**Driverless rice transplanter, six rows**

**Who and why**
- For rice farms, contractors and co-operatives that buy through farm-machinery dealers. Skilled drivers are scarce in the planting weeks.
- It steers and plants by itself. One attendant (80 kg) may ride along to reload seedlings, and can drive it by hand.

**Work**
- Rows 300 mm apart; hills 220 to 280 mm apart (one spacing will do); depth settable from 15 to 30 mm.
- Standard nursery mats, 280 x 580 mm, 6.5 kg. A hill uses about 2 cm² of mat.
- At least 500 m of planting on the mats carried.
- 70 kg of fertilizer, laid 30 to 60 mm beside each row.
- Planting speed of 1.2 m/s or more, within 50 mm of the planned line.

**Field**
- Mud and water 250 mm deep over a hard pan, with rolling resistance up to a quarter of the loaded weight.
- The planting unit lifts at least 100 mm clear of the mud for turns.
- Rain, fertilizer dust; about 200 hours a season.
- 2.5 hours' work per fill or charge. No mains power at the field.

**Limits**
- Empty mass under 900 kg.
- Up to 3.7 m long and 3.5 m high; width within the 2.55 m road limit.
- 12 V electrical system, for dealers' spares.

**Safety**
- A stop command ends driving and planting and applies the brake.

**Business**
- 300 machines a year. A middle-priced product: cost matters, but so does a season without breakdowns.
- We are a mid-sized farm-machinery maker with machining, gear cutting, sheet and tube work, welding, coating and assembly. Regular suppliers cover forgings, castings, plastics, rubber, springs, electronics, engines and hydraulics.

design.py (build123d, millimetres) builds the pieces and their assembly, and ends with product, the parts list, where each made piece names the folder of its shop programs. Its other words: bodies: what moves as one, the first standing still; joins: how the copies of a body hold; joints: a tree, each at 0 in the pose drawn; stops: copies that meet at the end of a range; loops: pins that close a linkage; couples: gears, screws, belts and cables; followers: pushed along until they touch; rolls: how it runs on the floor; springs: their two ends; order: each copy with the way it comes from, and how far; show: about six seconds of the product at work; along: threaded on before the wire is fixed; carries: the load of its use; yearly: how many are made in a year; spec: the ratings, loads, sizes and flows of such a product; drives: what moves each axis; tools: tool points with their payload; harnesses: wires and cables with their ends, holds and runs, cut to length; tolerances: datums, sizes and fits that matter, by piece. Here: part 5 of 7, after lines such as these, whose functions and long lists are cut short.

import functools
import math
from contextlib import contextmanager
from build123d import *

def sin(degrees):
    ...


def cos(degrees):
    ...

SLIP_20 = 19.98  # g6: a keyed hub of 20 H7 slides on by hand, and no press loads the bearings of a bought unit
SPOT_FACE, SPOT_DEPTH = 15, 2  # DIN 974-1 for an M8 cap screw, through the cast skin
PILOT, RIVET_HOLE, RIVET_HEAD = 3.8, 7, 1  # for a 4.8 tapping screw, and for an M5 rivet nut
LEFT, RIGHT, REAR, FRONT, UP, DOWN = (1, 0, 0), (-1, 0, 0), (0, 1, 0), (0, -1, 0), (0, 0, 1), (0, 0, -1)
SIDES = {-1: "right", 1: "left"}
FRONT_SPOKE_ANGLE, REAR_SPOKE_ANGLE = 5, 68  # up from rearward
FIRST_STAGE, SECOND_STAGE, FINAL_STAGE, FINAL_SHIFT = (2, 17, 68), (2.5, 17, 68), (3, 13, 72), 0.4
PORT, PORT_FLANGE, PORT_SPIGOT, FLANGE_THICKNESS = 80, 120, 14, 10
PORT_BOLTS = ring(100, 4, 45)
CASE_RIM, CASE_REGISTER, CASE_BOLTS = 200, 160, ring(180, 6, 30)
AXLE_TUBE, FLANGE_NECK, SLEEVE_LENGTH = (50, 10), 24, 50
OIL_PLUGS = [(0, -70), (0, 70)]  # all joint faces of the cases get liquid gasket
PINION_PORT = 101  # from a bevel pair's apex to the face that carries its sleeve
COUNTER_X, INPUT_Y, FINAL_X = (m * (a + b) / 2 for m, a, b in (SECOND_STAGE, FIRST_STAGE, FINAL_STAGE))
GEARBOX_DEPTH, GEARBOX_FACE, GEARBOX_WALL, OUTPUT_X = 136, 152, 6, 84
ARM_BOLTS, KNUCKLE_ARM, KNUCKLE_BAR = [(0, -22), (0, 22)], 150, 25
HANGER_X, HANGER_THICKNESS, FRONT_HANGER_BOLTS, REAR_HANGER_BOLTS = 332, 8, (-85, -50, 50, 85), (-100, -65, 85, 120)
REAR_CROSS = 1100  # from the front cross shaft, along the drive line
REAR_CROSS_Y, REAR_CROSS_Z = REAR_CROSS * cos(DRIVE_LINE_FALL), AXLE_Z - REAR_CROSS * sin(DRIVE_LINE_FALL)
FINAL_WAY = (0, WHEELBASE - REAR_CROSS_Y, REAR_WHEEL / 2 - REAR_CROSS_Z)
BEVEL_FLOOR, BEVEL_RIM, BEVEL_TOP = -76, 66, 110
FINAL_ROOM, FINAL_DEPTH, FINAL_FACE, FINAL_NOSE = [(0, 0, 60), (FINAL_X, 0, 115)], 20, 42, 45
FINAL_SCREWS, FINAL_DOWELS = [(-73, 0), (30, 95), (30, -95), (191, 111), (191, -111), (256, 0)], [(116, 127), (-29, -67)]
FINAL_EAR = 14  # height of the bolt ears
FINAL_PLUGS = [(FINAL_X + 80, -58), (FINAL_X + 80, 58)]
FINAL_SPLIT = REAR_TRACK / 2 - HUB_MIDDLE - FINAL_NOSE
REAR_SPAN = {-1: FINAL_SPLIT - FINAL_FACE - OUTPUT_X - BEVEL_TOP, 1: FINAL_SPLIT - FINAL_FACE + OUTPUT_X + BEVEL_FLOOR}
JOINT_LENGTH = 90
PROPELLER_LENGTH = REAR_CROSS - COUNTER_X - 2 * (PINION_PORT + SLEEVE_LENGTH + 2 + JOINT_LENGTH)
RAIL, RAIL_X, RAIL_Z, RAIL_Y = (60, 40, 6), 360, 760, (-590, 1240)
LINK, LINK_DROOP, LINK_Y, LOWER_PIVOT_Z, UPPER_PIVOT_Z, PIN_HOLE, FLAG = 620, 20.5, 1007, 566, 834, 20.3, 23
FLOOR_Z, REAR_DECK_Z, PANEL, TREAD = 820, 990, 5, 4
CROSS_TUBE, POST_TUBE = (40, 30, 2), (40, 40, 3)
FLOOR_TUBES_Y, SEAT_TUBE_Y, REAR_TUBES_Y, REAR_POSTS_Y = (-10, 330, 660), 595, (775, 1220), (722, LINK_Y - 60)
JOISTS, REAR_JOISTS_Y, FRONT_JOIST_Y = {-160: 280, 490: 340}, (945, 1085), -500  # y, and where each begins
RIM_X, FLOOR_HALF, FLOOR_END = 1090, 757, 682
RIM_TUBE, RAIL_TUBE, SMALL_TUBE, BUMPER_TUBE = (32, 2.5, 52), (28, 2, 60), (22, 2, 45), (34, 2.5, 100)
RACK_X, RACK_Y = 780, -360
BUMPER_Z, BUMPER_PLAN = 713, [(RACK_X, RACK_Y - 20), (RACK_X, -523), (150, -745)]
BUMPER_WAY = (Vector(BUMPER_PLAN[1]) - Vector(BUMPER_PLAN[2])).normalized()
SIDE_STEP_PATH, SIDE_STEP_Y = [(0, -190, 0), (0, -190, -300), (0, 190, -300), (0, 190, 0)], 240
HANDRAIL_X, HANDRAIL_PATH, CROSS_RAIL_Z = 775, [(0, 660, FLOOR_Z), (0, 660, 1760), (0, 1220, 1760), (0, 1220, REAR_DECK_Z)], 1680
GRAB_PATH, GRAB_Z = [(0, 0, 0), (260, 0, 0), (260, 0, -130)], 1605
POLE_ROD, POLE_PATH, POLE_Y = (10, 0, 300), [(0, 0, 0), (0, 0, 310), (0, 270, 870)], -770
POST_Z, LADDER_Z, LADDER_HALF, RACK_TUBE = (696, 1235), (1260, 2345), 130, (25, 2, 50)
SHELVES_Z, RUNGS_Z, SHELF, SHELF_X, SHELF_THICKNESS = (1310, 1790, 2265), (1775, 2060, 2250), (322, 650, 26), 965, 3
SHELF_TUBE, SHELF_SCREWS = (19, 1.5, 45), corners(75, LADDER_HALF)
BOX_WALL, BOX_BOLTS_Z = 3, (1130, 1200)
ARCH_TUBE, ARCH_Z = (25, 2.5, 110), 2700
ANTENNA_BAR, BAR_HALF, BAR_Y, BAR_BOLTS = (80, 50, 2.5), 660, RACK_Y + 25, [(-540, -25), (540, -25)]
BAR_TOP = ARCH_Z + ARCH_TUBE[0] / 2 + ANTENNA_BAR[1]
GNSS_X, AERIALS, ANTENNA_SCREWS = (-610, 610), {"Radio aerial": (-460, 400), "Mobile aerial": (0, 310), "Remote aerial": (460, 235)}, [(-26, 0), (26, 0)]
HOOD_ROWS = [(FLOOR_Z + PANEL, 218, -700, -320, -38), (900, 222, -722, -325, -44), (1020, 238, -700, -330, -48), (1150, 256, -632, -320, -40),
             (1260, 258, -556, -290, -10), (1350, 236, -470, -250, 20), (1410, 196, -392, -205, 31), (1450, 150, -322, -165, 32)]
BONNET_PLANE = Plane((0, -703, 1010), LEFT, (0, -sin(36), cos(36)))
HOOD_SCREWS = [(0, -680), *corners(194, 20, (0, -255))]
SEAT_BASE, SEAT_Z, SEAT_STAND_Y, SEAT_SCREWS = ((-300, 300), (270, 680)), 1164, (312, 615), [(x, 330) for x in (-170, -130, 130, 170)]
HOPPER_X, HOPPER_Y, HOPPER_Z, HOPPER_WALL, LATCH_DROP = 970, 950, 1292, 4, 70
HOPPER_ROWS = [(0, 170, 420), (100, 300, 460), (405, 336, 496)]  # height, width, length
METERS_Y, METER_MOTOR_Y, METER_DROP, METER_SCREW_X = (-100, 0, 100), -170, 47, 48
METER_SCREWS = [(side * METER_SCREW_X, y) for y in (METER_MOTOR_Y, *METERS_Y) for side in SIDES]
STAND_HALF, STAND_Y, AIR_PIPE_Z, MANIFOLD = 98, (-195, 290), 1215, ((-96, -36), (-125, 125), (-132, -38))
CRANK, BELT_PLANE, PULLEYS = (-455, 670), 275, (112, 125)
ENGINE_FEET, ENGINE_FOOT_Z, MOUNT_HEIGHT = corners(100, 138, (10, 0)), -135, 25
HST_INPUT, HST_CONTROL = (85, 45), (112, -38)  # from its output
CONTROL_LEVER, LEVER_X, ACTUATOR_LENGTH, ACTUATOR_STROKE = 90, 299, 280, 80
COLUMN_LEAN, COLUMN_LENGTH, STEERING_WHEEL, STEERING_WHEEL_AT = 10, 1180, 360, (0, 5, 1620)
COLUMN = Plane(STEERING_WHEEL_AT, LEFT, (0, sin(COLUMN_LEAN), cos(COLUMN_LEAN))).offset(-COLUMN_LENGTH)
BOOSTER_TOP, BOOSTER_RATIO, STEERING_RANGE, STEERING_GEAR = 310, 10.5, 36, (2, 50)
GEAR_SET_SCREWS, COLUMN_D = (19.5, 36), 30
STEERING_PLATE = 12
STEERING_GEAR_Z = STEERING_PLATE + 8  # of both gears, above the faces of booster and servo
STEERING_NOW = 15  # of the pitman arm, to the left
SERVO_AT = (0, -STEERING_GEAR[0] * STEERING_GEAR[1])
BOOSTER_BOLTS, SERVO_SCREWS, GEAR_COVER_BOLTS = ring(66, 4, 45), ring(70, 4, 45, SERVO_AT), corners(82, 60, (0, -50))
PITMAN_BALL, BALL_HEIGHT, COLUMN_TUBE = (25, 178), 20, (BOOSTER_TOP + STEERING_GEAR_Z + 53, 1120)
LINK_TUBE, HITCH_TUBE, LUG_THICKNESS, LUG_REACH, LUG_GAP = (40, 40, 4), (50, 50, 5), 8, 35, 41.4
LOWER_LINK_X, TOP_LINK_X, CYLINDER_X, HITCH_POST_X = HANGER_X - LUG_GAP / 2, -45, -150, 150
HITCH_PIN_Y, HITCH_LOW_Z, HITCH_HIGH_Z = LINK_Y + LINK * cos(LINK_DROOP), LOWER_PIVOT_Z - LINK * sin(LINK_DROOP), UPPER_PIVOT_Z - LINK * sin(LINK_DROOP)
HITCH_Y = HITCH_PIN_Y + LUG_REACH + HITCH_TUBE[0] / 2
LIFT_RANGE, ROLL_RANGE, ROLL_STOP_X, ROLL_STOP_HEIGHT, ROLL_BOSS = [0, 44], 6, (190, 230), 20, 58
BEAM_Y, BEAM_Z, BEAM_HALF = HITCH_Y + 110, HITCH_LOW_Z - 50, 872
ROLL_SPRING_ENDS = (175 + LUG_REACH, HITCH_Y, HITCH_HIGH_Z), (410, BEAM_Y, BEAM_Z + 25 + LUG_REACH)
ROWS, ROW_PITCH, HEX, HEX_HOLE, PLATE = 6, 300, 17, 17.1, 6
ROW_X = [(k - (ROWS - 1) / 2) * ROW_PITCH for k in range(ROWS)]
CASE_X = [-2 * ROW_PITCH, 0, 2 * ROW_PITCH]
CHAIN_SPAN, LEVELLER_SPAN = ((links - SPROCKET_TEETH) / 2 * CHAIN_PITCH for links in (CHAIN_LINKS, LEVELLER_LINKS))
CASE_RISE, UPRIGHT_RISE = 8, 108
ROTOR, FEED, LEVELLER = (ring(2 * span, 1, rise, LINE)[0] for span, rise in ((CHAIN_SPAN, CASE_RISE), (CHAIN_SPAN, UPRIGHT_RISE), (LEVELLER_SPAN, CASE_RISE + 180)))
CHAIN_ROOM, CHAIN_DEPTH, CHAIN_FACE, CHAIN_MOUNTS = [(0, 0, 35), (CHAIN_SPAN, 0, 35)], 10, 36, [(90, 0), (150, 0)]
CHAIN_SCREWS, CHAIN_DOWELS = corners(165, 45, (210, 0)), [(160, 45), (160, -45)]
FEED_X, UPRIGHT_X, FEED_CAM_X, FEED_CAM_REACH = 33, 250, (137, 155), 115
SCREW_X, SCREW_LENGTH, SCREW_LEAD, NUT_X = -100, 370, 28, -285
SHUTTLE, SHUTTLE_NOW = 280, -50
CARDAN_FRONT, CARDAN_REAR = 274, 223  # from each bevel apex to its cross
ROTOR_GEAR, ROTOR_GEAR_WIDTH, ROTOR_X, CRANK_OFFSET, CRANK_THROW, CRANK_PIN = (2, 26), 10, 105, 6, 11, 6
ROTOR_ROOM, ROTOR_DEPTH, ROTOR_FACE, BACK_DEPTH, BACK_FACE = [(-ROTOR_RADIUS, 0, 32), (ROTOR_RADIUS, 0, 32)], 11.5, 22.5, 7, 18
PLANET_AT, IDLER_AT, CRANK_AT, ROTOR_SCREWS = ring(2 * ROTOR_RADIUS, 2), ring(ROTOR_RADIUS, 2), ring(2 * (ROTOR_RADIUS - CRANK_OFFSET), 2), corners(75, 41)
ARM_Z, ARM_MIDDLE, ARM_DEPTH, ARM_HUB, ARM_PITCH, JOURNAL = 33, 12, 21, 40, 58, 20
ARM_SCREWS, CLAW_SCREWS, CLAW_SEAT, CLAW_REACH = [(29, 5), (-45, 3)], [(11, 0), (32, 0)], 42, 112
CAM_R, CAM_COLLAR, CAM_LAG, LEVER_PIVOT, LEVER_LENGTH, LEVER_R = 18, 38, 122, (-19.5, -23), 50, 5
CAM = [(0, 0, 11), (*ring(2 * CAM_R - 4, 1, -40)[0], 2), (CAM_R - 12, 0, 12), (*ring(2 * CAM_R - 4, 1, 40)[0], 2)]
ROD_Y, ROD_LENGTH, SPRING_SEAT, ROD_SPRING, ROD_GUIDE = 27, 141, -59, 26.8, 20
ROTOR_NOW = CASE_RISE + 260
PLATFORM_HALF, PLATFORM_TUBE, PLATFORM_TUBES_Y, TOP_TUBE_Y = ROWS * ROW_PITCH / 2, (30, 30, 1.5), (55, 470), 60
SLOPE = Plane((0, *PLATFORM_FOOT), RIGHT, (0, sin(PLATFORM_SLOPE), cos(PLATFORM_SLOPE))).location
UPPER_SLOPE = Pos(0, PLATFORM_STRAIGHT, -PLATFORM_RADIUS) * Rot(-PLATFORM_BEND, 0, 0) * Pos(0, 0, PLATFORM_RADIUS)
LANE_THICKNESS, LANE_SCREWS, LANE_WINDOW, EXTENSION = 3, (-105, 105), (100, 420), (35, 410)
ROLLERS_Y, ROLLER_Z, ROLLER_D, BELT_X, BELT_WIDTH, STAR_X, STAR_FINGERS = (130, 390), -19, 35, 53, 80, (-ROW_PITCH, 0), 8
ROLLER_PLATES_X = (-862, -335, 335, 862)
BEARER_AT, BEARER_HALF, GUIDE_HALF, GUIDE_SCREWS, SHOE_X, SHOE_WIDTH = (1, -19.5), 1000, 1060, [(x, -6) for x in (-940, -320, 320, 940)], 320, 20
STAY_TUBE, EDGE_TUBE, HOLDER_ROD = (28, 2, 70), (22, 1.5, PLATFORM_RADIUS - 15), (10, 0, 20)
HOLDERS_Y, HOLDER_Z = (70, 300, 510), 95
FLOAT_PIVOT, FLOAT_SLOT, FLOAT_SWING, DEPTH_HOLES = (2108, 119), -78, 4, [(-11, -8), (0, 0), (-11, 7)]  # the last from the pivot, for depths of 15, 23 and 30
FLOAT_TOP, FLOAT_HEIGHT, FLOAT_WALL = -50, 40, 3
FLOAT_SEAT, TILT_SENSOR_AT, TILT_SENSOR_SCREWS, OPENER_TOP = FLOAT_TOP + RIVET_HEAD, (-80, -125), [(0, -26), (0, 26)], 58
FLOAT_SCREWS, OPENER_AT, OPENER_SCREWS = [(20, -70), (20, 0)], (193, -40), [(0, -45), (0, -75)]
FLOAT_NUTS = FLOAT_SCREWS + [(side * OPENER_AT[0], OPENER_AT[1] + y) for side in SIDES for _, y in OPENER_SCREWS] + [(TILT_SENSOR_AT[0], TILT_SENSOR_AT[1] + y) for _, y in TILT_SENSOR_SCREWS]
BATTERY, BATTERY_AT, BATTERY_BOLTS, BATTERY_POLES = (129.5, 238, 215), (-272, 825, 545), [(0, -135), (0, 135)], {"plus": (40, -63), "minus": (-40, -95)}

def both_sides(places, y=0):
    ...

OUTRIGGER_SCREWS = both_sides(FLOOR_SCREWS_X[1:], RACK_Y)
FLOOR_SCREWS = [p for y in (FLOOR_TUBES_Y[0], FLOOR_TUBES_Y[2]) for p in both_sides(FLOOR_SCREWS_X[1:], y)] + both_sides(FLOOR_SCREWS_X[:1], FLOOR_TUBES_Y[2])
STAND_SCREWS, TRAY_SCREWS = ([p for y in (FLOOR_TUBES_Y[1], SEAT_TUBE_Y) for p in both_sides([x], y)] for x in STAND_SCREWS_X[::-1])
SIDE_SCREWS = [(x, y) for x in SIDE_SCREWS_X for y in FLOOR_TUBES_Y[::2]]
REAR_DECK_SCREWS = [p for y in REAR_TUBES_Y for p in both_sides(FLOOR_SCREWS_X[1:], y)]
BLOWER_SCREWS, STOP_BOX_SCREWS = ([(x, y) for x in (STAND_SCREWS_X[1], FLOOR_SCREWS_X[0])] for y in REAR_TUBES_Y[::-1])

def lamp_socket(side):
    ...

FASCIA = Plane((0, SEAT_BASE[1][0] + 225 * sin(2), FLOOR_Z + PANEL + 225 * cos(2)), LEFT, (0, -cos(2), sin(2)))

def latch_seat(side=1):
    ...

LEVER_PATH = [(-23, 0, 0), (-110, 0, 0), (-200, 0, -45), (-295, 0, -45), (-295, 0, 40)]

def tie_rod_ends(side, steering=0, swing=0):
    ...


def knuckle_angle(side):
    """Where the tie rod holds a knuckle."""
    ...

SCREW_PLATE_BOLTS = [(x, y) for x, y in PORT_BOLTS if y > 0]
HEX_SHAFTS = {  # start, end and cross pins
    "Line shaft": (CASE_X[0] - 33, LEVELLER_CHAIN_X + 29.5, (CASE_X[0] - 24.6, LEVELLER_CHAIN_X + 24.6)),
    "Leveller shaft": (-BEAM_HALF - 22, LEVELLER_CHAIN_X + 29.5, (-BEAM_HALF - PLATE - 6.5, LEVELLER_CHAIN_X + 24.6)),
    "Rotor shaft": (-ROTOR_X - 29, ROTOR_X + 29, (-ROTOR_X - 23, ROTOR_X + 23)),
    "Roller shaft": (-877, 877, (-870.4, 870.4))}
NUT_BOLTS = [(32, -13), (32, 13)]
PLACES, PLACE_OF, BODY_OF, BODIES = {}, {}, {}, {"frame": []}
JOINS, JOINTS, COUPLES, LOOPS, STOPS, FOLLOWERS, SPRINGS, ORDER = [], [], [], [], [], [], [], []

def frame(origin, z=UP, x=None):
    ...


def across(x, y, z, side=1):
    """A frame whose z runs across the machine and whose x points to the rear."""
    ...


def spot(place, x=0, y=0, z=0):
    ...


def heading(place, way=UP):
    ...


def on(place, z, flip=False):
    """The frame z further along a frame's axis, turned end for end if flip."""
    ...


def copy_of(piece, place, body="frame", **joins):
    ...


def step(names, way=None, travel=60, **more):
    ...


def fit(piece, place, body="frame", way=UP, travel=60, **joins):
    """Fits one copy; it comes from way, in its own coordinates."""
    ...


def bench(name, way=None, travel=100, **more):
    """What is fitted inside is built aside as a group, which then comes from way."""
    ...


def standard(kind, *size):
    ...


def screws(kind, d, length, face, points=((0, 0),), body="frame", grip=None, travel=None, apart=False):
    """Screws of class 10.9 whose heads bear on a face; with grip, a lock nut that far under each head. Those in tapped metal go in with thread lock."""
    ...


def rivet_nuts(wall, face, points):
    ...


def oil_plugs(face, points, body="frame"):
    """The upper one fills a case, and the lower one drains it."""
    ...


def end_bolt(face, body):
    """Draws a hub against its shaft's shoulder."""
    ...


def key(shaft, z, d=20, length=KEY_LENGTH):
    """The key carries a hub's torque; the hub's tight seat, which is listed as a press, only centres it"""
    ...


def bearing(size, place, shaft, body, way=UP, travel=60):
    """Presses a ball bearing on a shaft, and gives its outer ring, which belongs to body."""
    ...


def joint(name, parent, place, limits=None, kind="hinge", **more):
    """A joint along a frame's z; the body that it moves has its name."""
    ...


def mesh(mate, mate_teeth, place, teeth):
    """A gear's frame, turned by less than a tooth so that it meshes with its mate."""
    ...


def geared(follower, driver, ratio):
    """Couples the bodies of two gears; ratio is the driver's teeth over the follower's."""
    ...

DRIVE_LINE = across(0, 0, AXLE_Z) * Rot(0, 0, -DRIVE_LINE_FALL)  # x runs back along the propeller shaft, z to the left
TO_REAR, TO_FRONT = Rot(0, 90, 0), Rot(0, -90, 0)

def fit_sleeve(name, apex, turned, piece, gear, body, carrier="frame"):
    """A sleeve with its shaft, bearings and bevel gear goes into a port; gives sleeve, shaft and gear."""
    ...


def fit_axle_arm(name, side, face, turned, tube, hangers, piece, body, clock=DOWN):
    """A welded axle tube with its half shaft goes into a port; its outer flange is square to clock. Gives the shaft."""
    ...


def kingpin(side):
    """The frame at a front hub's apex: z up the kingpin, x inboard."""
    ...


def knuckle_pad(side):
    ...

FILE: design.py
def fit_final_drive(side, half_shaft):
    hand = SIDES[side]
    split = frame((side * FINAL_SPLIT, REAR_CROSS_Y, REAR_CROSS_Z), (side, 0, 0), FINAL_WAY)
    hub = split * Pos(FINAL_X, 0)
    wheel = joint(f"{hand} rear wheel", "frame", frame(hub.position, LEFT))
    case = fit("Final drive case", on(split, 0, True), way=DOWN)
    screws("Bolt", 8, 25, on(split, -FINAL_FACE - FLANGE_THICKNESS, True), PORT_BOLTS, apart=True)
    oil_plugs(on(split, -FINAL_FACE, True), FINAL_PLUGS)
    for p in FINAL_DOWELS:
        fit(standard("Dowel", 6, 24), split * Pos(*p, -12), press=case)
    pinion = fit("Final pinion", on(PLACE_OF[half_shaft], REAR_SPAN[side] + FINAL_FACE - 15), "rear cross shaft", press=half_shaft)
    turned = mesh(PLACE_OF[pinion], FINAL_STAGE[1], frame(hub.position, (side, 0, 0), (0, cos(REAR_SPOKE_ANGLE), sin(REAR_SPOKE_ANGLE))), FINAL_STAGE[2])
    with bench(f"{hand} rear wheel shaft", heading(hub)):
        shaft = fit("Rear wheel shaft", turned, wheel)
        JOINS.append([bearing(6206, on(hub, -FINAL_DEPTH - 16), shaft, "frame", DOWN), case, "press"])
        geared(fit("Final gear", on(turned, -13), wheel, travel=160), pinion, FINAL_STAGE[1] / FINAL_STAGE[2])
        fit("Gear spacer", on(turned, 13), wheel, travel=140)
        outer = bearing(6206, on(hub, FINAL_NOSE - 16), shaft, "frame", travel=120)
    cover = fit("Final drive cover", split, travel=150, press=outer)
    screws("Cap screw", 8, 25, on(split, FINAL_EAR - SPOT_DEPTH), FINAL_SCREWS)
    fit("Mud seal", on(hub, FINAL_NOSE + 3), travel=100, press=cover)


def fit_rear_axle():
    body, line = "propeller shaft", on(PLACE_OF["Output shaft-1"], SLEEVE_LENGTH + 2)
    coupling = fit("Universal joint", line, body, press="Output shaft-1")
    with bench("propeller shaft", heading(line)):
        shaft = fit("Propeller shaft", on(line, JOINT_LENGTH), body, press=coupling)
        key(shaft, -16)
        key(shaft, PROPELLER_LENGTH + 16)
        coupling = fit("Universal joint", on(line, JOINT_LENGTH + PROPELLER_LENGTH), body, press=shaft)
    case = DRIVE_LINE * Pos(REAR_CROSS, 0, -OUTPUT_X) * Rot(0, 180, 0)
    cross = joint("rear cross shaft", "frame", case)
    with bench("rear axle", heading(line)):
        fit("Bevel case", case)
        turned = on(PLACE_OF["Output shaft-1"], REAR_CROSS - COUNTER_X - PINION_PORT, True)
        _, shaft, pinion = fit_sleeve("rear pinion sleeve", case * TO_REAR, turned, "Pinion shaft", "Bevel pinion", body)
        JOINS.append([shaft, coupling, "press"])
        turned = mesh(turned, 12, case, 38)
        hangers = [("Link ear", HANGER_X - LUG_GAP - HANGER_THICKNESS), ("Rear hanger", HANGER_X)]
        arm = lambda side, z: fit_axle_arm(f"{SIDES[side]} rear axle arm", side, on(case, z, side > 0), on(turned, z, side > 0), f"{SIDES[side].title()} rear axle tube", hangers, f"{SIDES[side].title()} rear half shaft", cross, FINAL_WAY)
        half_shafts = {1: arm(1, BEVEL_FLOOR)}
        with bench("crown shaft", RIGHT, 130):
            shaft = fit("Crown shaft", turned, cross)
            geared(fit("Crown gear", turned, cross, press=shaft), pinion, 12 / 38)
            for z in (-25, 59):  # the gear can't pass these keys
                key(shaft, z)
            fit("Side clutch", on(turned, -37), cross, DOWN, press=[shaft, "Left rear half shaft-1"])
            fit("Side clutch", on(turned, 71), cross, press=[shaft, "Right rear half shaft-1"])
        fit("Bevel case cover", on(case, BEVEL_RIM))
        screws("Bolt", 8, 20, on(case, BEVEL_RIM + 8), CASE_BOLTS)
        oil_plugs(on(case, BEVEL_RIM + 8), OIL_PLUGS)
        half_shafts[-1] = arm(-1, BEVEL_TOP)
        for side in SIDES:
            fit_final_drive(side, half_shafts[side])


HOOD_PLACE = Pos(0, 0, RIVET_HEAD)  # it stands on the heads of its rivet nuts
PITMAN, STEERING_SHAFT = (COLUMN.location * Rot(0, 0, ratio * STEERING_NOW) for ratio in (1, BOOSTER_RATIO))


def flat_side(side, z):
    """A flat piece that is drawn for the left side and turned over for the right."""
    return frame((0, 0, z), (0, 0, side), (side, 0, 0))


def outward(side, x, y, z):
    return frame((side * x, y, z), UP, (side, 0, 0))


def control_pivot(side):
    return spot(DRIVE_LINE, COUNTER_X + HST_CONTROL[0] * (side > 0), INPUT_Y + HST_CONTROL[1] * (side > 0), side * LEVER_X)


def fit_frame():
    """The welded frame."""
    floor = [fit("Floor tube", Pos(0, FLOOR_TUBES_Y[0], FLOOR_Z - 15))]
    rails = [fit("Frame rail", Pos(side * RAIL_X, 0, RAIL_Z), way=DOWN, weld=floor) for side in SIDES]
    floor += [fit(piece, Pos(0, y, FLOOR_Z - 15), weld=rails) for piece, y in zip(("Floor tube", "Step tube"), FLOOR_TUBES_Y[1:])]
    floor.append(fit("Floor tube", Pos(0, sum(FLOOR_TUBES_Y[:2]) / 2, FLOOR_Z - 15), weld=rails))
    fit("Seat tube", Pos(0, SEAT_TUBE_Y, FLOOR_Z - 15), weld=rails)
    fit("Engine cradle", Pos(0, *CRANK), way=DOWN, weld=rails)
    fit("Steering plate", on(COLUMN.location, BOOSTER_TOP), weld=rails)
    fit("Battery tray", Pos(*BATTERY_AT), way=DOWN, weld=rails[0])
    posts, rear_posts, upper, stays, joists = [], [], [], [], {}
    for side, rail in zip(SIDES, rails):
        pivot = control_pivot(side)
        fit("Actuator anchor", across(side * (HANGER_X + 4) - 4, pivot.Y + ACTUATOR_LENGTH, pivot.Z - CONTROL_LEVER), way=(0, 0, -side), weld=rail)
        outrigger = fit("Outrigger", outward(side, 0, RACK_Y, FLOOR_Z - 15), weld=rail)
        joists[side] = [fit("Side joist", outward(side, x, y, FLOOR_Z - 15), weld=rail) for y, x in JOISTS.items()]
        fit("Front joist", outward(side, RAIL_X - RAIL[1] / 2, FRONT_JOIST_Y, FLOOR_Z - 15), weld=rail)
        posts.append(fit("Rack post", outward(side, RACK_X, RACK_Y, 0), way=LEFT, weld=outrigger))
        stays.append(fit("Bumper stay", flat_side(side, RAIL_Z - 45) * Pos(RAIL_X, 0), way=(0, 0, -side), weld=rail))
        rear_posts += [fit("Rear post", Pos(side * RAIL_X, y, 0), weld=rail) for y in REAR_POSTS_Y]
        upper.append(fit("Upper rail", Pos(side * RAIL_X, 0, REAR_DECK_Z - 50), weld=rear_posts[-2:]))
    lift = fit("Lift tube", Pos(0, REAR_POSTS_Y[1], UPPER_PIVOT_Z), way=REAR, weld=rear_posts[1::2])
    for x in (TOP_LINK_X, CYLINDER_X):
        fit_lugs(x, LINK_Y, UPPER_PIVOT_Z, lift, "frame", FRONT)
    rear = [fit(piece, Pos(0, y, REAR_DECK_Z - 15), weld=upper) for piece, y in zip(("Step tube", "Floor tube"), REAR_TUBES_Y)]
    for y in REAR_JOISTS_Y:
        fit("Rear joist", Pos(0, y, REAR_DECK_Z - 15), weld=upper)
    bumper = fit("Bumper", Pos(0, 0, BUMPER_Z), way=FRONT, weld=posts + stays)
    fit("Pole socket", Pos(0, POLE_Y, BUMPER_Z + 20), way=FRONT, weld=bumper)
    fit("Side marker", Pos(-RACK_X - 20, RACK_Y, 772), way=RIGHT, weld=posts[0])
    handrails = []
    for side, post in zip(SIDES, posts):
        middle = Vector(BUMPER_PLAN[2]) + BUMPER_WAY * 200
        fit("Front step", frame((side * middle.X, middle.Y, BUMPER_Z + 0.2), UP, (side * BUMPER_WAY.X, BUMPER_WAY.Y, 0)), way=DOWN, weld=bumper)
        edge = fit(f"{SIDES[side].title()} deck rim", Pos(), way=(side, 0, 0), weld=[post, *floor, *rear, joists[side][1]])
        fit("Side step", Pos(side * RIM_X, SIDE_STEP_Y, FLOOR_Z - RIM_TUBE[0]), way=DOWN, weld=edge)
        fit("Deck rung", outward(side, 0, REAR_POSTS_Y[0], 890), way=FRONT, weld=[edge, rear_posts[side + 1]])
        handrails.append(fit("Handrail", Pos(side * HANDRAIL_X, 0, 0), weld=[floor[2], rear[1]]))
        grab = outward(side, HANDRAIL_X + RAIL_TUBE[0] / 2, FLOOR_TUBES_Y[2], GRAB_Z)
        fit("Notice plate", grab, way=DOWN, travel=100, weld=fit("Grab rail", grab, way=LEFT, weld=handrails[-1]))
        fit("Hopper guard", outward(side, HANDRAIL_X + RAIL_TUBE[0] / 2, REAR_TUBES_Y[1], CROSS_RAIL_Z), way=LEFT, weld=handrails[-1])
    fit("Cross rail", Pos(0, REAR_TUBES_Y[1], CROSS_RAIL_Z), way=REAR, weld=handrails)
    pipe = fit("Air pipe", Pos(0, HOPPER_Y, AIR_PIPE_Z), way=LEFT, travel=1700)
    for side, hand in SIDES.items():
        leg = fit("Hopper leg", Pos(side * (HOPPER_X - STAND_HALF), HOPPER_Y, HOPPER_Z), way=(side, 0, 0), weld=[pipe, *rear])
        fit(f"{hand.title()} hopper stand", Pos(side * HOPPER_X, HOPPER_Y, HOPPER_Z), weld=[leg, *rear])


def fit_control(side, name, shaft):
    """A lever on the transmission or the brake, with its actuator."""
    lever = PLACE_OF[shaft]
    fit("Control lever", lever, name, travel=14)  # slides on over the key; the end bolt clamps it to the shoulder
    end_bolt(on(lever, 8), name)
    tip = spot(lever, CONTROL_LEVER, 0, 20.5)
    rod, case = (frame(tip + Vector(0, y), LEFT, FRONT) for y in (0, ACTUATOR_LENGTH))
    swing = joint(f"{name} actuator swing", "frame", case)
    stroke = joint(f"{name} actuator", swing, rod * TO_REAR, [-ACTUATOR_STROKE / 2, ACTUATOR_STROKE / 2], "slide")
    step([copy_of("Actuator body", case, swing), copy_of("Actuator rod", rod, stroke)], DOWN, 120)
    fit("Actuator pin", lever * Pos(CONTROL_LEVER, 0, 8), name, travel=36)
    fit("Actuator pin", across(side * HANGER_X, case.position.Y, case.position.Z, -side), travel=36)
    LOOPS.append({"between": [stroke, name], "at": list(tip), "axis": LEFT})


def fit_transmission():
    """The hydrostatic unit on the left of the gearbox and the brake on its right."""
    for side, unit, hub, shaft, name in ((1, "HST", "output", "trunnion", "speed control"), (-1, "Brake", "hub", "camshaft", "brake")):
        face = on(DRIVE_LINE * Pos(COUNTER_X, INPUT_Y), side * GEARBOX_FACE, side < 0)
        pivot = frame(control_pivot(side), (side, 0, 0), DOWN)
        parts = [copy_of(f"{unit} case", face), copy_of(f"{unit} {hub}", on(PLACE_OF["Input shaft-1"], side * GEARBOX_FACE, side < 0), "travel", press="Input shaft-1"), copy_of(f"{unit} {shaft}", pivot, joint(name, "frame", pivot))]
        if side > 0:
            parts.append(copy_of("HST input", face * Pos(*HST_INPUT), joint("HST input", "frame", face * Pos(*HST_INPUT))))
        step(parts, heading(face))
        screws("Bolt", 8, 25, on(face, FLANGE_THICKNESS), PORT_BOLTS, apart=True)
    wheel = fit("HST pulley", on(PLACE_OF["HST input-1"], BELT_PLANE - GEARBOX_FACE), "HST input", press="HST input-1")
    end_bolt(on(PLACE_OF[wheel], 14), "HST input")


def fit_engine():
    place, crank = Pos(0, *CRANK), across(0, *CRANK)
    step([copy_of("Engine mount", place * Pos(*p, ENGINE_FOOT_Z - MOUNT_HEIGHT)) for p in ENGINE_FEET], UP)
    step([copy_of(standard("Nut", 8), on(place * Pos(*p), ENGINE_FOOT_Z - MOUNT_HEIGHT - 4, True)) for p in ENGINE_FEET], DOWN, 30)
    step([copy_of("Engine block", place), copy_of("Engine crankshaft", crank, joint("engine", "frame", crank))], UP, 400)
    step([copy_of(standard("Nut", 8), place * Pos(*p, ENGINE_FOOT_Z + 10)) for p in ENGINE_FEET[1::2]], UP, 700)
    step([copy_of(standard("Nut", 8), place * Pos(*p, ENGINE_FOOT_Z + 10)) for p in ENGINE_FEET[::2]], path=[[0, 0, 20], [0, -300, 0]])
    wheel = fit("Engine pulley", on(crank, BELT_PLANE), "engine", travel=31, press="Engine crankshaft-1")
    end_bolt(on(crank, BELT_PLANE + 14), "engine")
    belt = copy_of("Engine belt", across(BELT_PLANE, 0, 0))
    step(belt, in_place="wound")  # put on with the engine slid back in its slots
    COUPLES.append({"follows": "HST input", "drive": "engine", "between": ["HST pulley-1", wheel], "belt": belt})
    fit_control(1, "speed control", "HST trunnion-1")
    fit_control(-1, "brake", "Brake camshaft-1")


def lock_steering_gear(gear, z):
    """A set screw opposite the key holds the hub along its shaft, and takes up the play of the sliding fit."""
    screws("Set screw", 6, 10, on(PLACE_OF[gear] * TO_FRONT, SLIP_20 / 2 + 10), [(z, 0)], BODY_OF[gear])


def fit_steering():
    column = COLUMN.location
    top, servo = on(column, BOOSTER_TOP + STEERING_PLATE), column * Pos(*SERVO_AT, BOOSTER_TOP)
    joint("steering", "frame", column, [way * STEERING_RANGE - STEERING_NOW for way in (-1, 1)])
    joint("steering shaft", "frame", column)
    joint("steering servo", "frame", servo)
    output, shaft = copy_of("Booster output", PITMAN, "steering"), copy_of("Booster input", STEERING_SHAFT, "steering shaft")
    step([copy_of("Booster case", column), output, shaft], heading(column, DOWN))
    screws("Bolt", 8, 25, top, BOOSTER_BOLTS)
    COUPLES.append({"follows": "steering shaft", "drive": "steering", "ratio": BOOSTER_RATIO, "between": [shaft, output], "unit": True})
    step([copy_of("Steering servo", servo), copy_of("Servo output", mesh(STEERING_SHAFT, STEERING_GEAR[1], servo, STEERING_GEAR[1]), "steering servo")], path=[list(heading(column) * -45), [-120, 0, 0], [0, 50, -10], [0, 0, -700]])
    screws("Cap screw", 5, 20, top, SERVO_SCREWS)
    wheel = fit("Steering gear", on(STEERING_SHAFT, BOOSTER_TOP + STEERING_GEAR_Z), "steering shaft")
    lock_steering_gear(wheel, GEAR_SET_SCREWS[0])
    pinion = fit("Steering gear", on(PLACE_OF["Servo output-1"], STEERING_GEAR_Z), "steering servo")
    lock_steering_gear(pinion, GEAR_SET_SCREWS[0])
    geared(pinion, wheel, 1)
    with bench("steering linkage", heading(column, DOWN), 24):
        fit("Pitman arm", PITMAN, "steering")
        for side, hand in SIDES.items():
            inner, outer = tie_rod_ends(side, STEERING_NOW, knuckle_angle(side))
            way, rod = (outer - inner).normalized(), f"{hand} tie rod"
            up = Vector(UP) - way * way.Z
            joint(rod, "steering", frame(inner, way), kind="ball")
            LOOPS.append({"between": [rod, f"{hand} kingpin"], "at": list(outer), "type": "ball"})
            with bench(rod, heading(column, DOWN), 30):
                fit("Tie rod", frame(inner, up, way), rod)
                for ball, toward in ((inner, way), (outer, -way)):
                    fit(standard("Thin nut", 14), on(frame(ball, toward), 55), rod, DOWN, 32)
                step([copy_of("Ball socket", frame(inner, up, way), rod), copy_of("Ball stud", frame(inner, COLUMN.z_dir), "steering")], -way)
                step([copy_of("Ball socket", frame(outer, up, -way), rod), copy_of("Ball stud", frame(outer, heading(kingpin(side))), f"{hand} kingpin")], way)
            step(copy_of("Knuckle arm", knuckle_pad(side), f"{hand} kingpin"), heading(kingpin(side)))
    end_bolt(on(PITMAN, 0, True), "steering")
    STOPS.extend({"joint": "steering", "at": way * STEERING_RANGE - STEERING_NOW, "between": ["Pitman arm-1", "Booster case-1"]} for way in (-1, 1))
    for side, hand in SIDES.items():
        screws("Cap screw", 8, 40, on(knuckle_pad(side), KNUCKLE_BAR), ARM_BOLTS, f"{hand} kingpin")


def fit_column_and_tank():
    column = COLUMN.location
    with bench("steering shaft", heading(column)):
        shaft = fit("Steering shaft", STEERING_SHAFT, "steering shaft")
        key(shaft, BOOSTER_TOP + STEERING_GEAR_Z + 35)
    lock_steering_gear("Steering gear-1", GEAR_SET_SCREWS[1])
    with bench("steering column", heading(column), 850):
        fit("Column tube", column, weld=fit("Steering gear cover", column))
    screws("Bolt", 8, 12, on(column, BOOSTER_TOP + STEERING_PLATE + 3), GEAR_COVER_BOLTS)
    fit("Fuel tank", Pos(0, *CRANK) * Pos(0, 0, 336))
    screws("Bolt", 8, 20, Pos(0, *CRANK) * Pos(0, 0, 342), both_sides([45], -45))
    lead("Fuel hose", plug("Fuel tank-1", "tap"), plug("Engine block-1", "fuel"), [], kind="black NBR fuel hose 9x5", d=9)


def fit_decks():
    top = FLOOR_Z + PANEL
    floor = fit("Floor panel", Pos(), travel=200)
    screws("Tapping screw", 4.8, 13, Pos(0, 0, top), FLOOR_SCREWS)
    screws("Bolt", 6, 45, Pos(0, 0, top), OUTRIGGER_SCREWS, grip=PANEL + CROSS_TUBE[1])
    for side in SIDES:
        deck = fit("Side deck", flat_side(side, FLOOR_Z + PANEL / 2), way=(0, 0, side), travel=30)
        screws("Tapping screw", 4.8, 13, Pos(0, 0, top), [(side * x, y) for x, y in SIDE_SCREWS])
        fit("Side tread", flat_side(side, top + TREAD / 2), way=(0, 0, side), glue=deck)
        fit("Floor tread", flat_side(side, top + TREAD / 2), way=(0, 0, side), glue=floor)
    step(copy_of("Rear deck", Pos()), path=[[0, 0, 150], [0, -700, 0], [0, 0, 900]])
    screws("Tapping screw", 4.8, 13, Pos(0, 0, REAR_DECK_Z + PANEL), REAR_DECK_SCREWS)


def fit_hood_and_seat():
    column, place, top = COLUMN.location, HOOD_PLACE, HOOD_ROWS[-1][0] + RIVET_HEAD
    with bench("hood", COLUMN.z_dir, 820):
        hood = fit("Hood", place)
        rivet_nuts(hood, place * frame((0, 0, HOOD_ROWS[0][0]), DOWN, RIGHT), HOOD_SCREWS)
        bonnet = fit("Bonnet", place * BONNET_PLANE.location, travel=150, glue=hood)  # acrylic tape on a primed face
        for side, hand in SIDES.items():
            fit(f"{hand.title()} headlamp", place, way=lamp_socket(side).z_dir, glue=bonnet)
    screws("Cap screw", 5, 20, frame((0, 0, FLOOR_Z), DOWN, RIGHT), HOOD_SCREWS, apart=True)
    fit("Column boot", Pos(spot(column, z=(top - COLUMN.origin.Z) / cos(COLUMN_LEAN))), way=COLUMN.z_dir, travel=170, rests=hood)
    collar = on(column, COLUMN_TUBE[1] - 28)
    with bench("speed lever", COLUMN.z_dir):  # it stands still, and the rocker in its grip commands the speed
        lever = fit("Speed lever", collar, way=RIGHT, weld=fit("Lever collar", collar))
        fit("Speed grip", collar * Pos(*LEVER_PATH[-1]), press=lever)
    screws("Set screw", 8, 10, on(collar * TO_REAR, COLUMN_D / 2 + 10))
    fit("Screw bush", on(column, COLUMN_TUBE[1], True), way=DOWN, press="Column tube-1")
    key("Steering shaft-1", COLUMN_LENGTH - 40)
    fit("Steering wheel", on(STEERING_SHAFT, COLUMN_LENGTH), "steering shaft")
    screws("Bolt", 8, 20, on(STEERING_SHAFT, COLUMN_LENGTH - 17), body="steering shaft")
    foot = Pos(0, POLE_Y, BUMPER_Z + 20)
    pole = fit("Centre pole", foot)
    screws("Set screw", 5, 5, foot * frame((0, -10, 30), FRONT))
    fit("Pole tip", foot * frame(POLE_PATH[2], Vector(POLE_PATH[2]) - Vector(POLE_PATH[1])), travel=110, press=pole)
    with bench("seat stand", UP, 340):
        stand = fit("Seat stand", Pos())
        step([copy_of("Seat boss", Pos(*p, SEAT_Z), weld=stand) for p in SEAT_SCREWS], UP)
    screws("Tapping screw", 4.8, 16, Pos(0, 0, FLOOR_Z + PANEL + 4), STAND_SCREWS)
    rivet_nuts(fit("Seat base", Pos(), travel=350), FASCIA.location, both_sides([135]))
    fit("Seat fascia", on(FASCIA.location, RIVET_HEAD))
    screws("Cap screw", 5, 20, on(FASCIA.location, RIVET_HEAD + 4), both_sides([135]))
    fit("Seat", Pos(0, 0, SEAT_Z))
    screws("Bolt", 6, 12, Pos(0, 0, SEAT_Z + 3), SEAT_SCREWS)

def fit_hoppers():
    for side, hand in SIDES.items():
        place = Pos(side * HOPPER_X, HOPPER_Y, HOPPER_Z)
        line = place * Pos(0, 0, -METER_DROP)
        axis = line * frame((0, METER_MOTOR_Y, 0), REAR, LEFT)
        body = joint(f"{hand} fertilizer meters", "frame", axis)
        hopper = fit("Hopper", place)
        step(copy_of("Air manifold", outward(side, HOPPER_X, HOPPER_Y, HOPPER_Z), press="Air pipe-1"), path=[[side * 12, 0, 0], [0, -900, 0]])
        with bench(body, path=[[side * 8, 0, 0], [0, -900, 0]]):
            shaft = fit("Meter shaft", axis, body)
            step([copy_of("Meter motor", line * Pos(0, METER_MOTOR_Y)), copy_of("Meter motor hub", line * Pos(0, METER_MOTOR_Y), body, press=shaft)], FRONT)
            for y in METERS_Y:
                step([copy_of("Meter housing", line * outward(side, 0, y, 0)), copy_of("Meter roller", line * Pos(0, y), body, press=shaft)], REAR, 280)  # a push fit on the hexagon
        step([copy_of("Hopper strip", place * Pos(way * METER_SCREW_X, 0, HOPPER_WALL)) for way in SIDES], UP, 420)
        screws("Cap screw", 5, 16, place * frame((0, 0, -5), DOWN, RIGHT), METER_SCREWS)
        fit("Hopper lid", on(place, HOPPER_ROWS[-1][0]), rests=hopper)
        for way in SIDES:
            seat = place * latch_seat(way).location
            rivet_nuts(hopper, seat, [(0, 0)])
            fit("Lid latch", place * Rot(0, 0, 90 - 90 * way), way=REAR)
            screws("Cap screw", 5, 20, on(seat, RIVET_HEAD + 4))
    step(copy_of("Blower", Pos(325, REAR_TUBES_Y[1], REAR_DECK_Z + PANEL)), path=[[0, 15, 0], [0, 0, 300], [0, -100, 0], [0, 0, 600]])
    screws("Tapping screw", 4.8, 16, Pos(0, 0, REAR_DECK_Z + PANEL + 3), BLOWER_SCREWS)


def fit_racks():
    with bench("racks and arch", UP, 150):
        arch = fit("Antenna arch", Pos(0, RACK_Y, 0))
        for side in SIDES:
            place = outward(side, RACK_X, RACK_Y, 0)
            ladder = fit("Rack ladder", place, way=DOWN, weld=arch)
            fit("Rack stub", place, way=DOWN, weld=fit("Rack foot", on(place, LADDER_Z[0] - 10), way=DOWN, weld=ladder))
            for z in RUNGS_Z:
                fit("Rack rung", on(place, z), way=LEFT, weld=ladder)
            for z in SHELVES_Z:
                fit("Shelf bracket", outward(side, SHELF_X, RACK_Y, z - SHELF_TUBE[0] / 2), way=LEFT, weld=ladder)
    for side in SIDES:
        fit(f"{SIDES[side].title()} tool box", Pos(side * (RACK_X + 20), RACK_Y, 0), way=(side, 0, 0))
        step([copy_of("End washer", across(side * (RACK_X + 20 + BOX_WALL), RACK_Y, z, side)) for z in BOX_BOLTS_Z], path=[[side * 100, 0, 0], [0, -50, 0], [0, 0, 1300]])
        screws("Bolt", 8, 60, frame((side * (RACK_X - 20), RACK_Y, 0), (-side, 0, 0), UP), [(z, 0) for z in BOX_BOLTS_Z], grip=POST_TUBE[0] + BOX_WALL + 4, travel=100)
        for z in SHELVES_Z:
            seat = Pos(side * SHELF_X, RACK_Y, z + SHELF_THICKNESS)
            fit("Shelf", on(seat, 0, True), way=DOWN)
            screws("Tapping screw", 4.8, 13, seat, SHELF_SCREWS, travel=100)
    top = Pos(0, BAR_Y, BAR_TOP)
    fit("Antenna bar", on(top, -ANTENNA_BAR[1] / 2))
    screws("Cap screw", 8, 40, on(top, ANTENNA_BAR[2] - ANTENNA_BAR[1]), BAR_BOLTS, grip=ANTENNA_BAR[2] + ARCH_TUBE[0], travel=95)
    for piece, x in [("GNSS antenna", x) for x in GNSS_X] + [(name, x) for name, (x, _) in AERIALS.items()]:
        fit(piece, top * Pos(x, 0))
        screws("Tapping screw", 4.8, 13, top * Pos(x, 0, 3), ANTENNA_SCREWS)


def hex_axis(x, at, side=1, turn=CASE_RISE):
    """The frame of a hexagon shaft of the planter, with x on a corner."""
    return frame((x, *at), (side, 0, 0), (0, cos(turn), sin(turn)))


FEED_CASE = frame((FEED_X, *FEED), RIGHT, FRONT)
FEED_CROWN = hex_axis(FEED_X, FEED, -1)
FEED_PINION = mesh(FEED_CROWN, 38, FEED_CASE * TO_REAR, 12)
PLANTING_APEX = DRIVE_LINE * Pos(COUNTER_X, 0, OUTPUT_X) * TO_REAR
CROSSES = spot(PLANTING_APEX, z=CARDAN_FRONT), spot(FEED_PINION, z=CARDAN_REAR)
CARDAN_WAY = (CROSSES[1] - CROSSES[0]).normalized()
CARDAN_PIN = CARDAN_WAY.cross(heading(FEED_PINION, LEFT)).normalized()
PLANTING_OUTPUT = frame(PLANTING_APEX.position, heading(PLANTING_APEX), CARDAN_PIN.cross(heading(PLANTING_APEX)))


def fit_lugs(x, y, z, bar, body, toward):
    for side in SIDES:
        fit("Pivot lug", frame((x + side * (LUG_GAP + LUG_THICKNESS) / 2, y, z), LEFT, toward), body, RIGHT, weld=bar)


def fit_flag_pin(x, y, z, body, side, toward):
    head = frame((x + side * (LUG_GAP / 2 + LUG_THICKNESS), y, z), (side, 0, 0), toward)
    step(copy_of("Flag pin", head, body), path=[[side * 62, 0, 0], *[[0, -70, 0]] * (z == HITCH_HIGH_Z)])
    screws("Bolt", 6, 12, on(head, 5), [(FLAG, 0)], body)


def fit_cross_pins(shaft, length=24, ends=(0, 1)):
    for z in (HEX_SHAFTS[shaft.rpartition("-")[0]][2][end] for end in ends):
        fit(standard("Spring pin", 5, length), on(PLACE_OF[shaft], z) * Rot(90, 0, 0), BODY_OF[shaft], travel=32, press=shaft)


def fit_chain_case(name, place, way, far_body, far_turn=CASE_RISE):
    """A chain case with both sprockets; gives them and the chain."""
    with bench(name, way, 200):
        case = fit("Chain case", on(place, 0, True), "planter roll")
        for p in CHAIN_DOWELS:
            fit(standard("Dowel", 6, 16), place * Pos(*p, -8), "planter roll", press=case)
        wheels, rings = [], []
        for x, body, turn in ((0, "line shaft", CASE_RISE), (CHAIN_SPAN, far_body, far_turn)):
            centre = spot(place, x)
            with bench(f"{name} {body} sprocket", LEFT):
                wheels.append(fit("Sprocket", hex_axis(centre.X, (centre.Y, centre.Z), 1, turn), body))
                JOINS.append([bearing(6005, on(place * Pos(x, 0), -CHAIN_DEPTH, True), wheels[-1], "planter roll"), case, "press"])
                rings.append(bearing(6005, on(place * Pos(x, 0), CHAIN_DEPTH), wheels[-1], "planter roll"))
        chain = copy_of("Drive chain", place, "planter roll")
        step(chain, in_place="wound")  # each chain is endless and goes on with its sprockets
        fit("Chain case cover", place, "planter roll", press=rings)
        screws("Cap screw", 6, 20, on(place, 10), CHAIN_SCREWS, "planter roll")
    return *wheels, chain


def fit_planting_arm(name, side, crank, cam):
    hand, body, place = -side, BODY_OF[crank], on(PLACE_OF[crank], ARM_Z)
    flat = lambda z, thickness: on(place, z + thickness * (hand < 0), hand < 0)
    lobes = [(spot(flat(0, 0).inverse() * PLACE_OF[cam], x, y, ARM_Z) - Vector(LEVER_PIVOT), r) for x, y, r in CAM]
    lean = max(math.degrees(math.atan2(reach.Y, reach.X) + math.asin((r + LEVER_R) / reach.length)) for reach, r in lobes)
    tail = LEVER_PIVOT[0] + LEVER_LENGTH * cos(lean) - LEVER_R - 11
    line = flat(ARM_MIDDLE, 0) * frame((0, ROD_Y, 0), LEFT, DOWN)
    pivot = flat(0.5, 6) * Pos(*LEVER_PIVOT)
    lever_body = joint(f"cam lever {name}", body, pivot, [80 - lean, 100 - lean])
    rod_body = joint(f"push rod {name}", body, line, [-8, 10], "slide")
    with bench(f"arm {name}", heading(place)):
        arm = fit(f"{SIDES[side].title()} planting arm", place, body)
        spring = fit("Rod spring", on(line, SPRING_SEAT), body, travel=110)
        with bench(f"push rod {name}", heading(line)):
            rod = fit("Push rod", on(line, tail), rod_body)
            fit("Pusher", on(line, tail + ROD_LENGTH - 5), rod_body, weld=rod)
            fit("Rod guide", on(line, ROD_GUIDE), body, DOWN, 90, press=arm)
            collar = fit("Rod collar", on(line, tail), rod_body, DOWN, press=rod)
        fit(standard("Dowel", 6, 24), flat(0.5, 24) * Pos(*LEVER_PIVOT), body, travel=30, press=arm)
        lever = fit("Cam lever", pivot * Rot(0, 0, lean), lever_body, (0, 0, -hand))
        fit("Arm cover", flat(-1.5, 1.5), body, (0, 0, -hand))
        screws("Cap screw", 4, 10, on(place, -1.5, True), [(x, -hand * y) for x, y in ARM_SCREWS], body)
        seat = flat(ARM_MIDDLE, 0) * frame((0, CLAW_SEAT, 0), REAR, LEFT)
        fit("Planting claw", seat, body)
        screws("Cap screw", 5, 10, on(seat, 2.5), CLAW_SCREWS, body)
    fit(standard("Spring pin", 5, 32), on(place, ARM_HUB - 7) * Rot(90, 0, 0), body, travel=34, press=crank)
    FOLLOWERS.extend([{"joint": lever_body, "between": [lever, cam], "toward": -1}, {"joint": rod_body, "between": [collar, lever], "toward": 1}])
    SPRINGS.append({"copy": spring, "from": [body, list(spot(line, z=SPRING_SEAT))], "to": [rod_body, list(spot(line, z=tail + 5))]})


def fit_rotor(row, side, x, body, chain_case):
    place = hex_axis(x + side * ROTOR_X, ROTOR, side, ROTOR_NOW)
    planets = [frame(spot(place, *p), heading(place), (0, -cos(ARM_PITCH), -sin(ARM_PITCH))) for p in PLANET_AT]
    idlers = [mesh(planet, ROTOR_GEAR[1], place * Pos(*p), ROTOR_GEAR[1]) for planet, p in zip(planets, IDLER_AT)]
    with bench(f"rotor {row}", heading(place), 130):
        back = fit("Rotary case back", on(place, 0, True), body)
        sun = fit("Sun gear", mesh(idlers[0], ROTOR_GEAR[1], place, ROTOR_GEAR[1]), "planter roll", travel=100, press=chain_case)
        cranks = {}
        for letter, planet, idler, at, turn in zip("ab", planets, idlers, CRANK_AT, (ROTOR_NOW, ROTOR_NOW + 180)):
            name, pitch = f"{row}{letter}", ARM_PITCH + math.degrees(math.asin(CRANK_OFFSET / CRANK_THROW * sin(turn - ARM_PITCH - 180)))
            fit("Planet bush", on(planet, -BACK_DEPTH - JOURNAL), body, press=back)
            fit(standard("Dowel", 10, 40), on(idler, -BACK_FACE), body, press=back)
            wheel = fit("Idler gear", idler, joint(f"idler {name}", body, frame(idler.position, LEFT)))
            fit("Idler bush", idler, BODY_OF[wheel], press=wheel)
            COUPLES.append({"follows": BODY_OF[wheel], "drive": body, "ratio": 1, "between": [wheel, sun]})
            geared(fit("Planet gear", planet, joint(f"planet {name}", body, frame(planet.position, LEFT))), wheel, 1)
            swing = frame(spot(place, *at), heading(place), (0, -cos(pitch), -sin(pitch)))
            arm, pin = joint(f"planting arm {name}", body, frame(swing.position, LEFT)), swing * Pos(CRANK_THROW, 0, -0.8)
            with bench(f"crank {name}", heading(place), 20):
                cranks[name, turn] = fit("Arm crank", swing, arm)
                fit("Crank pin", pin, arm, DOWN, press=cranks[name, turn])
            LOOPS.append({"between": [f"planet {name}", arm], "type": "slot", "at": list(spot(pin, z=3)), "axis": LEFT, "along": list(heading(planet, LEFT))})
        case = fit("Rotary case", place, body, travel=80)
        screws("Cap screw", 5, 16, on(place, 8), ROTOR_SCREWS, body)
        for (name, turn), crank in cranks.items():
            seat = frame(PLACE_OF[crank].position, heading(place), (0, cos(turn - CAM_LAG), sin(turn - CAM_LAG)))
            cam = fit("Cam bush", seat, body, travel=70, press=case)
            fit("Arm seal", on(seat, ARM_Z - 1.5), body, press=cam)  # stretched on
            fit_planting_arm(name, side, crank, cam)


def fit_float(number, x):
    place = Pos(x, *FLOAT_PIVOT)
    body = joint(f"float {number}", "planter roll", across(x, *FLOAT_PIVOT), [-FLOAT_SWING, FLOAT_SWING], holds_by="load")
    with bench(body, DOWN, 150):
        rivet_nuts(fit("Float", place, body), on(place, FLOAT_TOP), FLOAT_NUTS)
        bracket = fit("Float bracket", place, body)
        screws("Cap screw", 5, 20, on(place, FLOAT_SEAT + 3), FLOAT_SCREWS, body)
        if x == 0:  # its tilt against the frame governs the lift valve, which holds the depth
            fit("Float sensor", place * Pos(*TILT_SENSOR_AT, FLOAT_SEAT), body)
            screws("Cap screw", 5, 20, place * Pos(*TILT_SENSOR_AT, FLOAT_SEAT + 3), TILT_SENSOR_SCREWS, body)
        for side in SIDES:
            seat = place * Pos(side * OPENER_AT[0], OPENER_AT[1], FLOAT_SEAT)
            with bench(f"{body} {SIDES[side]} opener", UP):
                opener = fit("Opener", seat, body, weld=fit("Opener tab", seat, body), travel=90)
                fit(standard("Spring pin", 3, 30), on(seat, OPENER_TOP - 4) * TO_REAR, body, travel=32, press=opener)
            screws("Cap screw", 5, 20, on(seat, 2), OPENER_SCREWS, body)
    pins = [copy_of("Float pivot", across(x + CHAIN_FACE + PLATE, FLOAT_PIVOT[0] + y, FLOAT_PIVOT[1]), "planter roll") for y in (0, FLOAT_SLOT)]
    step(pins, path=[[45, 0, 0], [0, 40, 0], [0, 0, -300]])
    step([copy_of(standard("Nut", 8), on(PLACE_OF[pin], -PLATE, True), "planter roll") for pin in pins], RIGHT, 12)
    STOPS.extend({"joint": body, "at": way * FLOAT_SWING, "between": [bracket, pins[1]]} for way in (-1, 1))


def fit_platform():
    body, place = "shuttle", Pos(SHUTTLE_NOW, 0, 0) * SLOPE
    upper = place * UPPER_SLOPE
    with bench("platform", heading(place, REAR), 120):
        tubes = [fit("Platform tube", place * Pos(0, PLATFORM_TUBES_Y[0], -15), body)]
        edges = [fit("Platform edge", place * Pos(side * (PLATFORM_HALF + EDGE_TUBE[0] / 2), 0), body, (side, 0, 0), weld=tubes) for side in SIDES]
        tubes.append(fit("Platform tube", place * Pos(0, PLATFORM_TUBES_Y[1], -15), body, weld=edges))
        fit("Platform tube", upper * Pos(0, TOP_TUBE_Y, -19), body, weld=edges)
        for x in ROLLER_PLATES_X:
            fit("Roller fork" if x in ROLLER_PLATES_X[1:3] else "Roller plate", place * Pos(x, 0), body, weld=tubes)
        fit("Shuttle arm", place * Pos(25 - NUT_X, 0), body, DOWN, weld=tubes[1])
        holders = [fit("Mat holder", place * Pos(0, y), body, weld=edges) for y in HOLDERS_Y]
        step([copy_of("Mat rod", place * Pos(x + side * 70, 0, HOLDER_Z - 8), body, weld=holders) for x in ROW_X for side in SIDES], heading(place, FRONT), 560)
        drums = []
        for y, name, stars_x in zip(ROLLERS_Y, ("idle roller", "feed roller"), ((), STAR_X)):
            axis = place * frame((0, y, ROLLER_Z), LEFT, REAR)
            joint(name, body, axis)
            with bench(name, path=[list(heading(place) * 64), list(heading(place, REAR) * 700)]):
                shaft = fit("Roller shaft", axis, name)
                row = {**{x: "Belt drum" for x in ROW_X}, **{x: "Star wheel" for x in stars_x}, **{x: "Roller journal" for x in ROLLER_PLATES_X[1:3]}}
                drums.append([fit(row[x], on(axis, x), name, travel=1000 - x, glue=shaft) for x in sorted(row)])  # the hexagon drives them, and retaining compound keeps their places
            for side in SIDES:
                step(copy_of("Hex bush", on(axis, side * (ROLLER_PLATES_X[-1] + 2.3), side < 0), name, press=shaft), path=[list(heading(axis) * side * 25), list(heading(place) * 80)])
            fit_cross_pins(shaft)
        FOLLOWERS.append({"joint": "feed roller", "between": ["Star wheel-2", "Feed cam-1"], "pushed": True})  # the other wheel and cam do the same at the other end
        belts = [copy_of("Feed belt", place * frame((x + side * BELT_X, ROLLERS_Y[0], ROLLER_Z), LEFT, REAR), body) for x in ROW_X for side in SIDES]
        step(belts, in_place="wound")  # endless: they are slipped over both rollers before these are seated
        COUPLES.append({"follows": "idle roller", "drive": "feed roller", "between": [drums[0][0], drums[1][0]], "belt": belts[0]})
        for x in ROW_X:
            fit("Lane extension", upper * Pos(x, 0), body)
            step(copy_of("Platform lane", place * Pos(x, 0), body), path=[list(heading(place) * 12), list(heading(place, REAR) * 600)])
            screws("Tapping screw", 4.8, 13, place * Pos(x, 0, LANE_THICKNESS), [(a, y) for a in LANE_SCREWS for y in PLATFORM_TUBES_Y], body)
            screws("Tapping screw", 4.8, 16, upper * Pos(x, TOP_TUBE_Y, LANE_THICKNESS), [(a, 0) for a in LANE_SCREWS], body)
        for side in SIDES:
            for piece, seat, y, z in (("Lower shoe", place, PLATFORM_TUBES_Y[0], -44), ("Upper shoe", upper, TOP_TUBE_Y, -48)):
                fit(piece, seat * Pos(side * SHOE_X, 0), body, DOWN)
                screws("Tapping screw", 4.8, 25, on(seat * Pos(side * SHOE_X, y), z, True), [(0, -6), (0, 6)], body)
    screws("Bolt", 8, 25, on(PLACE_OF["Pawl nut-1"], 33), NUT_BOLTS, body)


def fit_planter_frame():
    body, side_view = "planter roll", lambda x: across(x, 0, 0)
    beam = fit("Planter beam", Pos(0, BEAM_Y, BEAM_Z), body)
    fit("Roll spindle", frame((0, BEAM_Y - 25, BEAM_Z), FRONT), body, weld=beam)
    plates = [fit("Carrier plate", side_view(x + CHAIN_FACE), body, LEFT, weld=beam) for x in CASE_X]
    ends = [fit("Beam end plate", side_view(side * (BEAM_HALF + PLATE / 2) - PLATE / 2), body, (0, 0, side), weld=beam) for side in SIDES]
    for piece, x in (("Feed bracket", FEED_X - BEVEL_FLOOR + FLANGE_THICKNESS), ("Feed bracket", FEED_X - BEVEL_TOP - FLANGE_THICKNESS - PLATE), ("Feed bracket", SCREW_X - SCREW_LENGTH - 1.7), ("Upright bracket", UPRIGHT_X - CHAIN_FACE - PLATE)):
        fit(piece, side_view(x), body, LEFT, weld=beam)
    fit("Rail bearer", SLOPE * Pos(0, *BEARER_AT), body, weld=plates + ends)
    fit("Platform stay", Pos(), body, travel=100, weld=ends)
    for side, plate in zip(SIDES, ends):
        fit("Side guard", frame((side * (BEAM_HALF + PLATE), 2010, 212), (0, 0, side), (side, 0, 0)), body, LEFT, weld=plate)
        fit("Pivot lug", frame((side * ROLL_SPRING_ENDS[1][0], *ROLL_SPRING_ENDS[1][1:]), REAR, DOWN), body, RIGHT, weld=beam)


def fit_feed_gearbox():
    with bench("feed gearbox", UP, 150):
        fit("Bevel case", FEED_CASE, "planter roll")
        _, _, pinion = fit_sleeve("feed pinion sleeve", FEED_CASE * TO_REAR, FEED_PINION, "Pinion shaft", "Bevel pinion", "feed pinion", "planter roll")
        with bench("feed shaft", RIGHT, 300):
            shaft = fit("Feed shaft", FEED_CROWN, "feed shaft")
            geared(fit("Crown gear", FEED_CROWN, "feed shaft", travel=170, press=shaft), pinion, 12 / 38)
            rings = [bearing(6004, on(FEED_CASE, z, flip), shaft, "planter roll", travel=170) for z, flip in ((BEVEL_FLOOR + PORT_SPIGOT, True), (BEVEL_TOP - PORT_SPIGOT, False))]
        fit("Bevel case cover", on(FEED_CASE, BEVEL_RIM), "planter roll", travel=130)
        screws("Bolt", 8, 20, on(FEED_CASE, BEVEL_RIM + 8), CASE_BOLTS, "planter roll")
        oil_plugs(on(FEED_CASE, BEVEL_RIM + 8), OIL_PLUGS, "planter roll")
        faces = [on(FEED_CASE, BEVEL_FLOOR, True), on(FEED_CASE, BEVEL_TOP)]
        for face, outer in zip(faces, rings):
            cap = fit("Bearing cap", face, "planter roll", travel=170, press=outer)
            fit("Feed shaft seal", on(face, 2), "planter roll", travel=170, press=cap)
            screws("Bolt", 8, 25, on(face, FLANGE_THICKNESS), [p for p in PORT_BOLTS if spot(face, *p).Z > FEED[1]], "planter roll")
        for x in FEED_CAM_X:
            fit("Feed cam", hex_axis(x, FEED, 1, CASE_RISE + 120), "feed shaft", travel=150, glue=shaft)
        screw = copy_of("Reversing screw", hex_axis(SCREW_X, FEED, -1), "feed shaft")
        nut = copy_of("Pawl nut", frame((NUT_X + SHUTTLE_NOW, *FEED), RIGHT, heading(SLOPE, REAR)), "shuttle")
        step([screw, nut], RIGHT, 30)
    for face in faces:
        screws("Bolt", 8, 30, on(face, FLANGE_THICKNESS + PLATE), [p for p in PORT_BOLTS if spot(face, *p).Z < FEED[1]], "planter roll")
    end = hex_axis(SCREW_X - SCREW_LENGTH - 1.7, FEED, -1, 0)
    with bench("screw bearing", RIGHT, 30):
        fit("Screw bush", end, "planter roll", DOWN, press=fit("Screw bearing plate", end, "planter roll"))
    screws("Bolt", 8, 25, on(end, PLATE), SCREW_PLATE_BOLTS, "planter roll", 2 * PLATE)
    COUPLES.append({"follows": "shuttle", "drive": "feed shaft", "ratio": -SCREW_LEAD / 360, "between": [nut, screw], "unit": True})  # one stroke; the nut turns back at each end


def fit_hitch():
    spindle = frame((0, BEAM_Y - 25, BEAM_Z), FRONT)
    with bench("hitch", FRONT, 160):
        low = fit("Hitch lower bar", Pos(0, HITCH_Y, HITCH_LOW_Z), "hitch")
        posts = [fit("Hitch post", Pos(side * HITCH_POST_X, HITCH_Y, HITCH_LOW_Z + 25), "hitch", weld=low) for side in SIDES]
        top = fit("Hitch top bar", Pos(0, HITCH_Y, HITCH_HIGH_Z), "hitch", weld=posts)
        for x, z, bar in ((-LOWER_LINK_X, HITCH_LOW_Z, low), (LOWER_LINK_X, HITCH_LOW_Z, low), (CYLINDER_X, HITCH_LOW_Z, low), (TOP_LINK_X, HITCH_HIGH_Z, top)):
            fit_lugs(x, HITCH_PIN_Y, z, bar, "hitch", REAR)
        for side, post in zip(SIDES, posts):
            height = BEAM_Z + (25 + ROLL_STOP_X[1] * sin(ROLL_RANGE)) / cos(ROLL_RANGE)
            stop = fit("Roll stop", Pos(side * sum(ROLL_STOP_X) / 2, HITCH_Y + 25, height), "hitch", REAR, weld=low)
            STOPS.append({"joint": "planter roll", "at": side * ROLL_RANGE, "between": ["Planter beam-1", stop]})
            fit("Pivot lug", frame((side * ROLL_SPRING_ENDS[0][0], *ROLL_SPRING_ENDS[0][1:]), REAR, (-side, 0, 0)), "hitch", RIGHT, weld=post)
        boss = fit("Roll boss", on(spindle, 13.2), "hitch", DOWN, 120, weld=low)
        fit("Roll boss plate", frame((0, HITCH_Y + HITCH_TUBE[0] / 2, BEAM_Z), REAR, RIGHT), "hitch", weld=[low, boss])
        for piece, z, flip in (("Large roll bush", 13.2, True), ("Roll bush", 113.2, False)):
            fit(piece, on(spindle, z, flip), "hitch", press=boss)
    fit(standard("Washer", 20), on(spindle, 116.4), "planter roll")
    fit(standard("Nut", 20), on(spindle, 119.4), "planter roll")
    for side in SIDES:
        high, low = (Vector(side * x, y, z) for x, y, z in ROLL_SPRING_ENDS)
        spring = copy_of("Roll spring", on(frame(high, low - high), 25), "hitch")
        step(spring, FRONT)
        SPRINGS.append({"copy": spring, "from": ["hitch", list(high)], "to": ["planter roll", list(low)]})
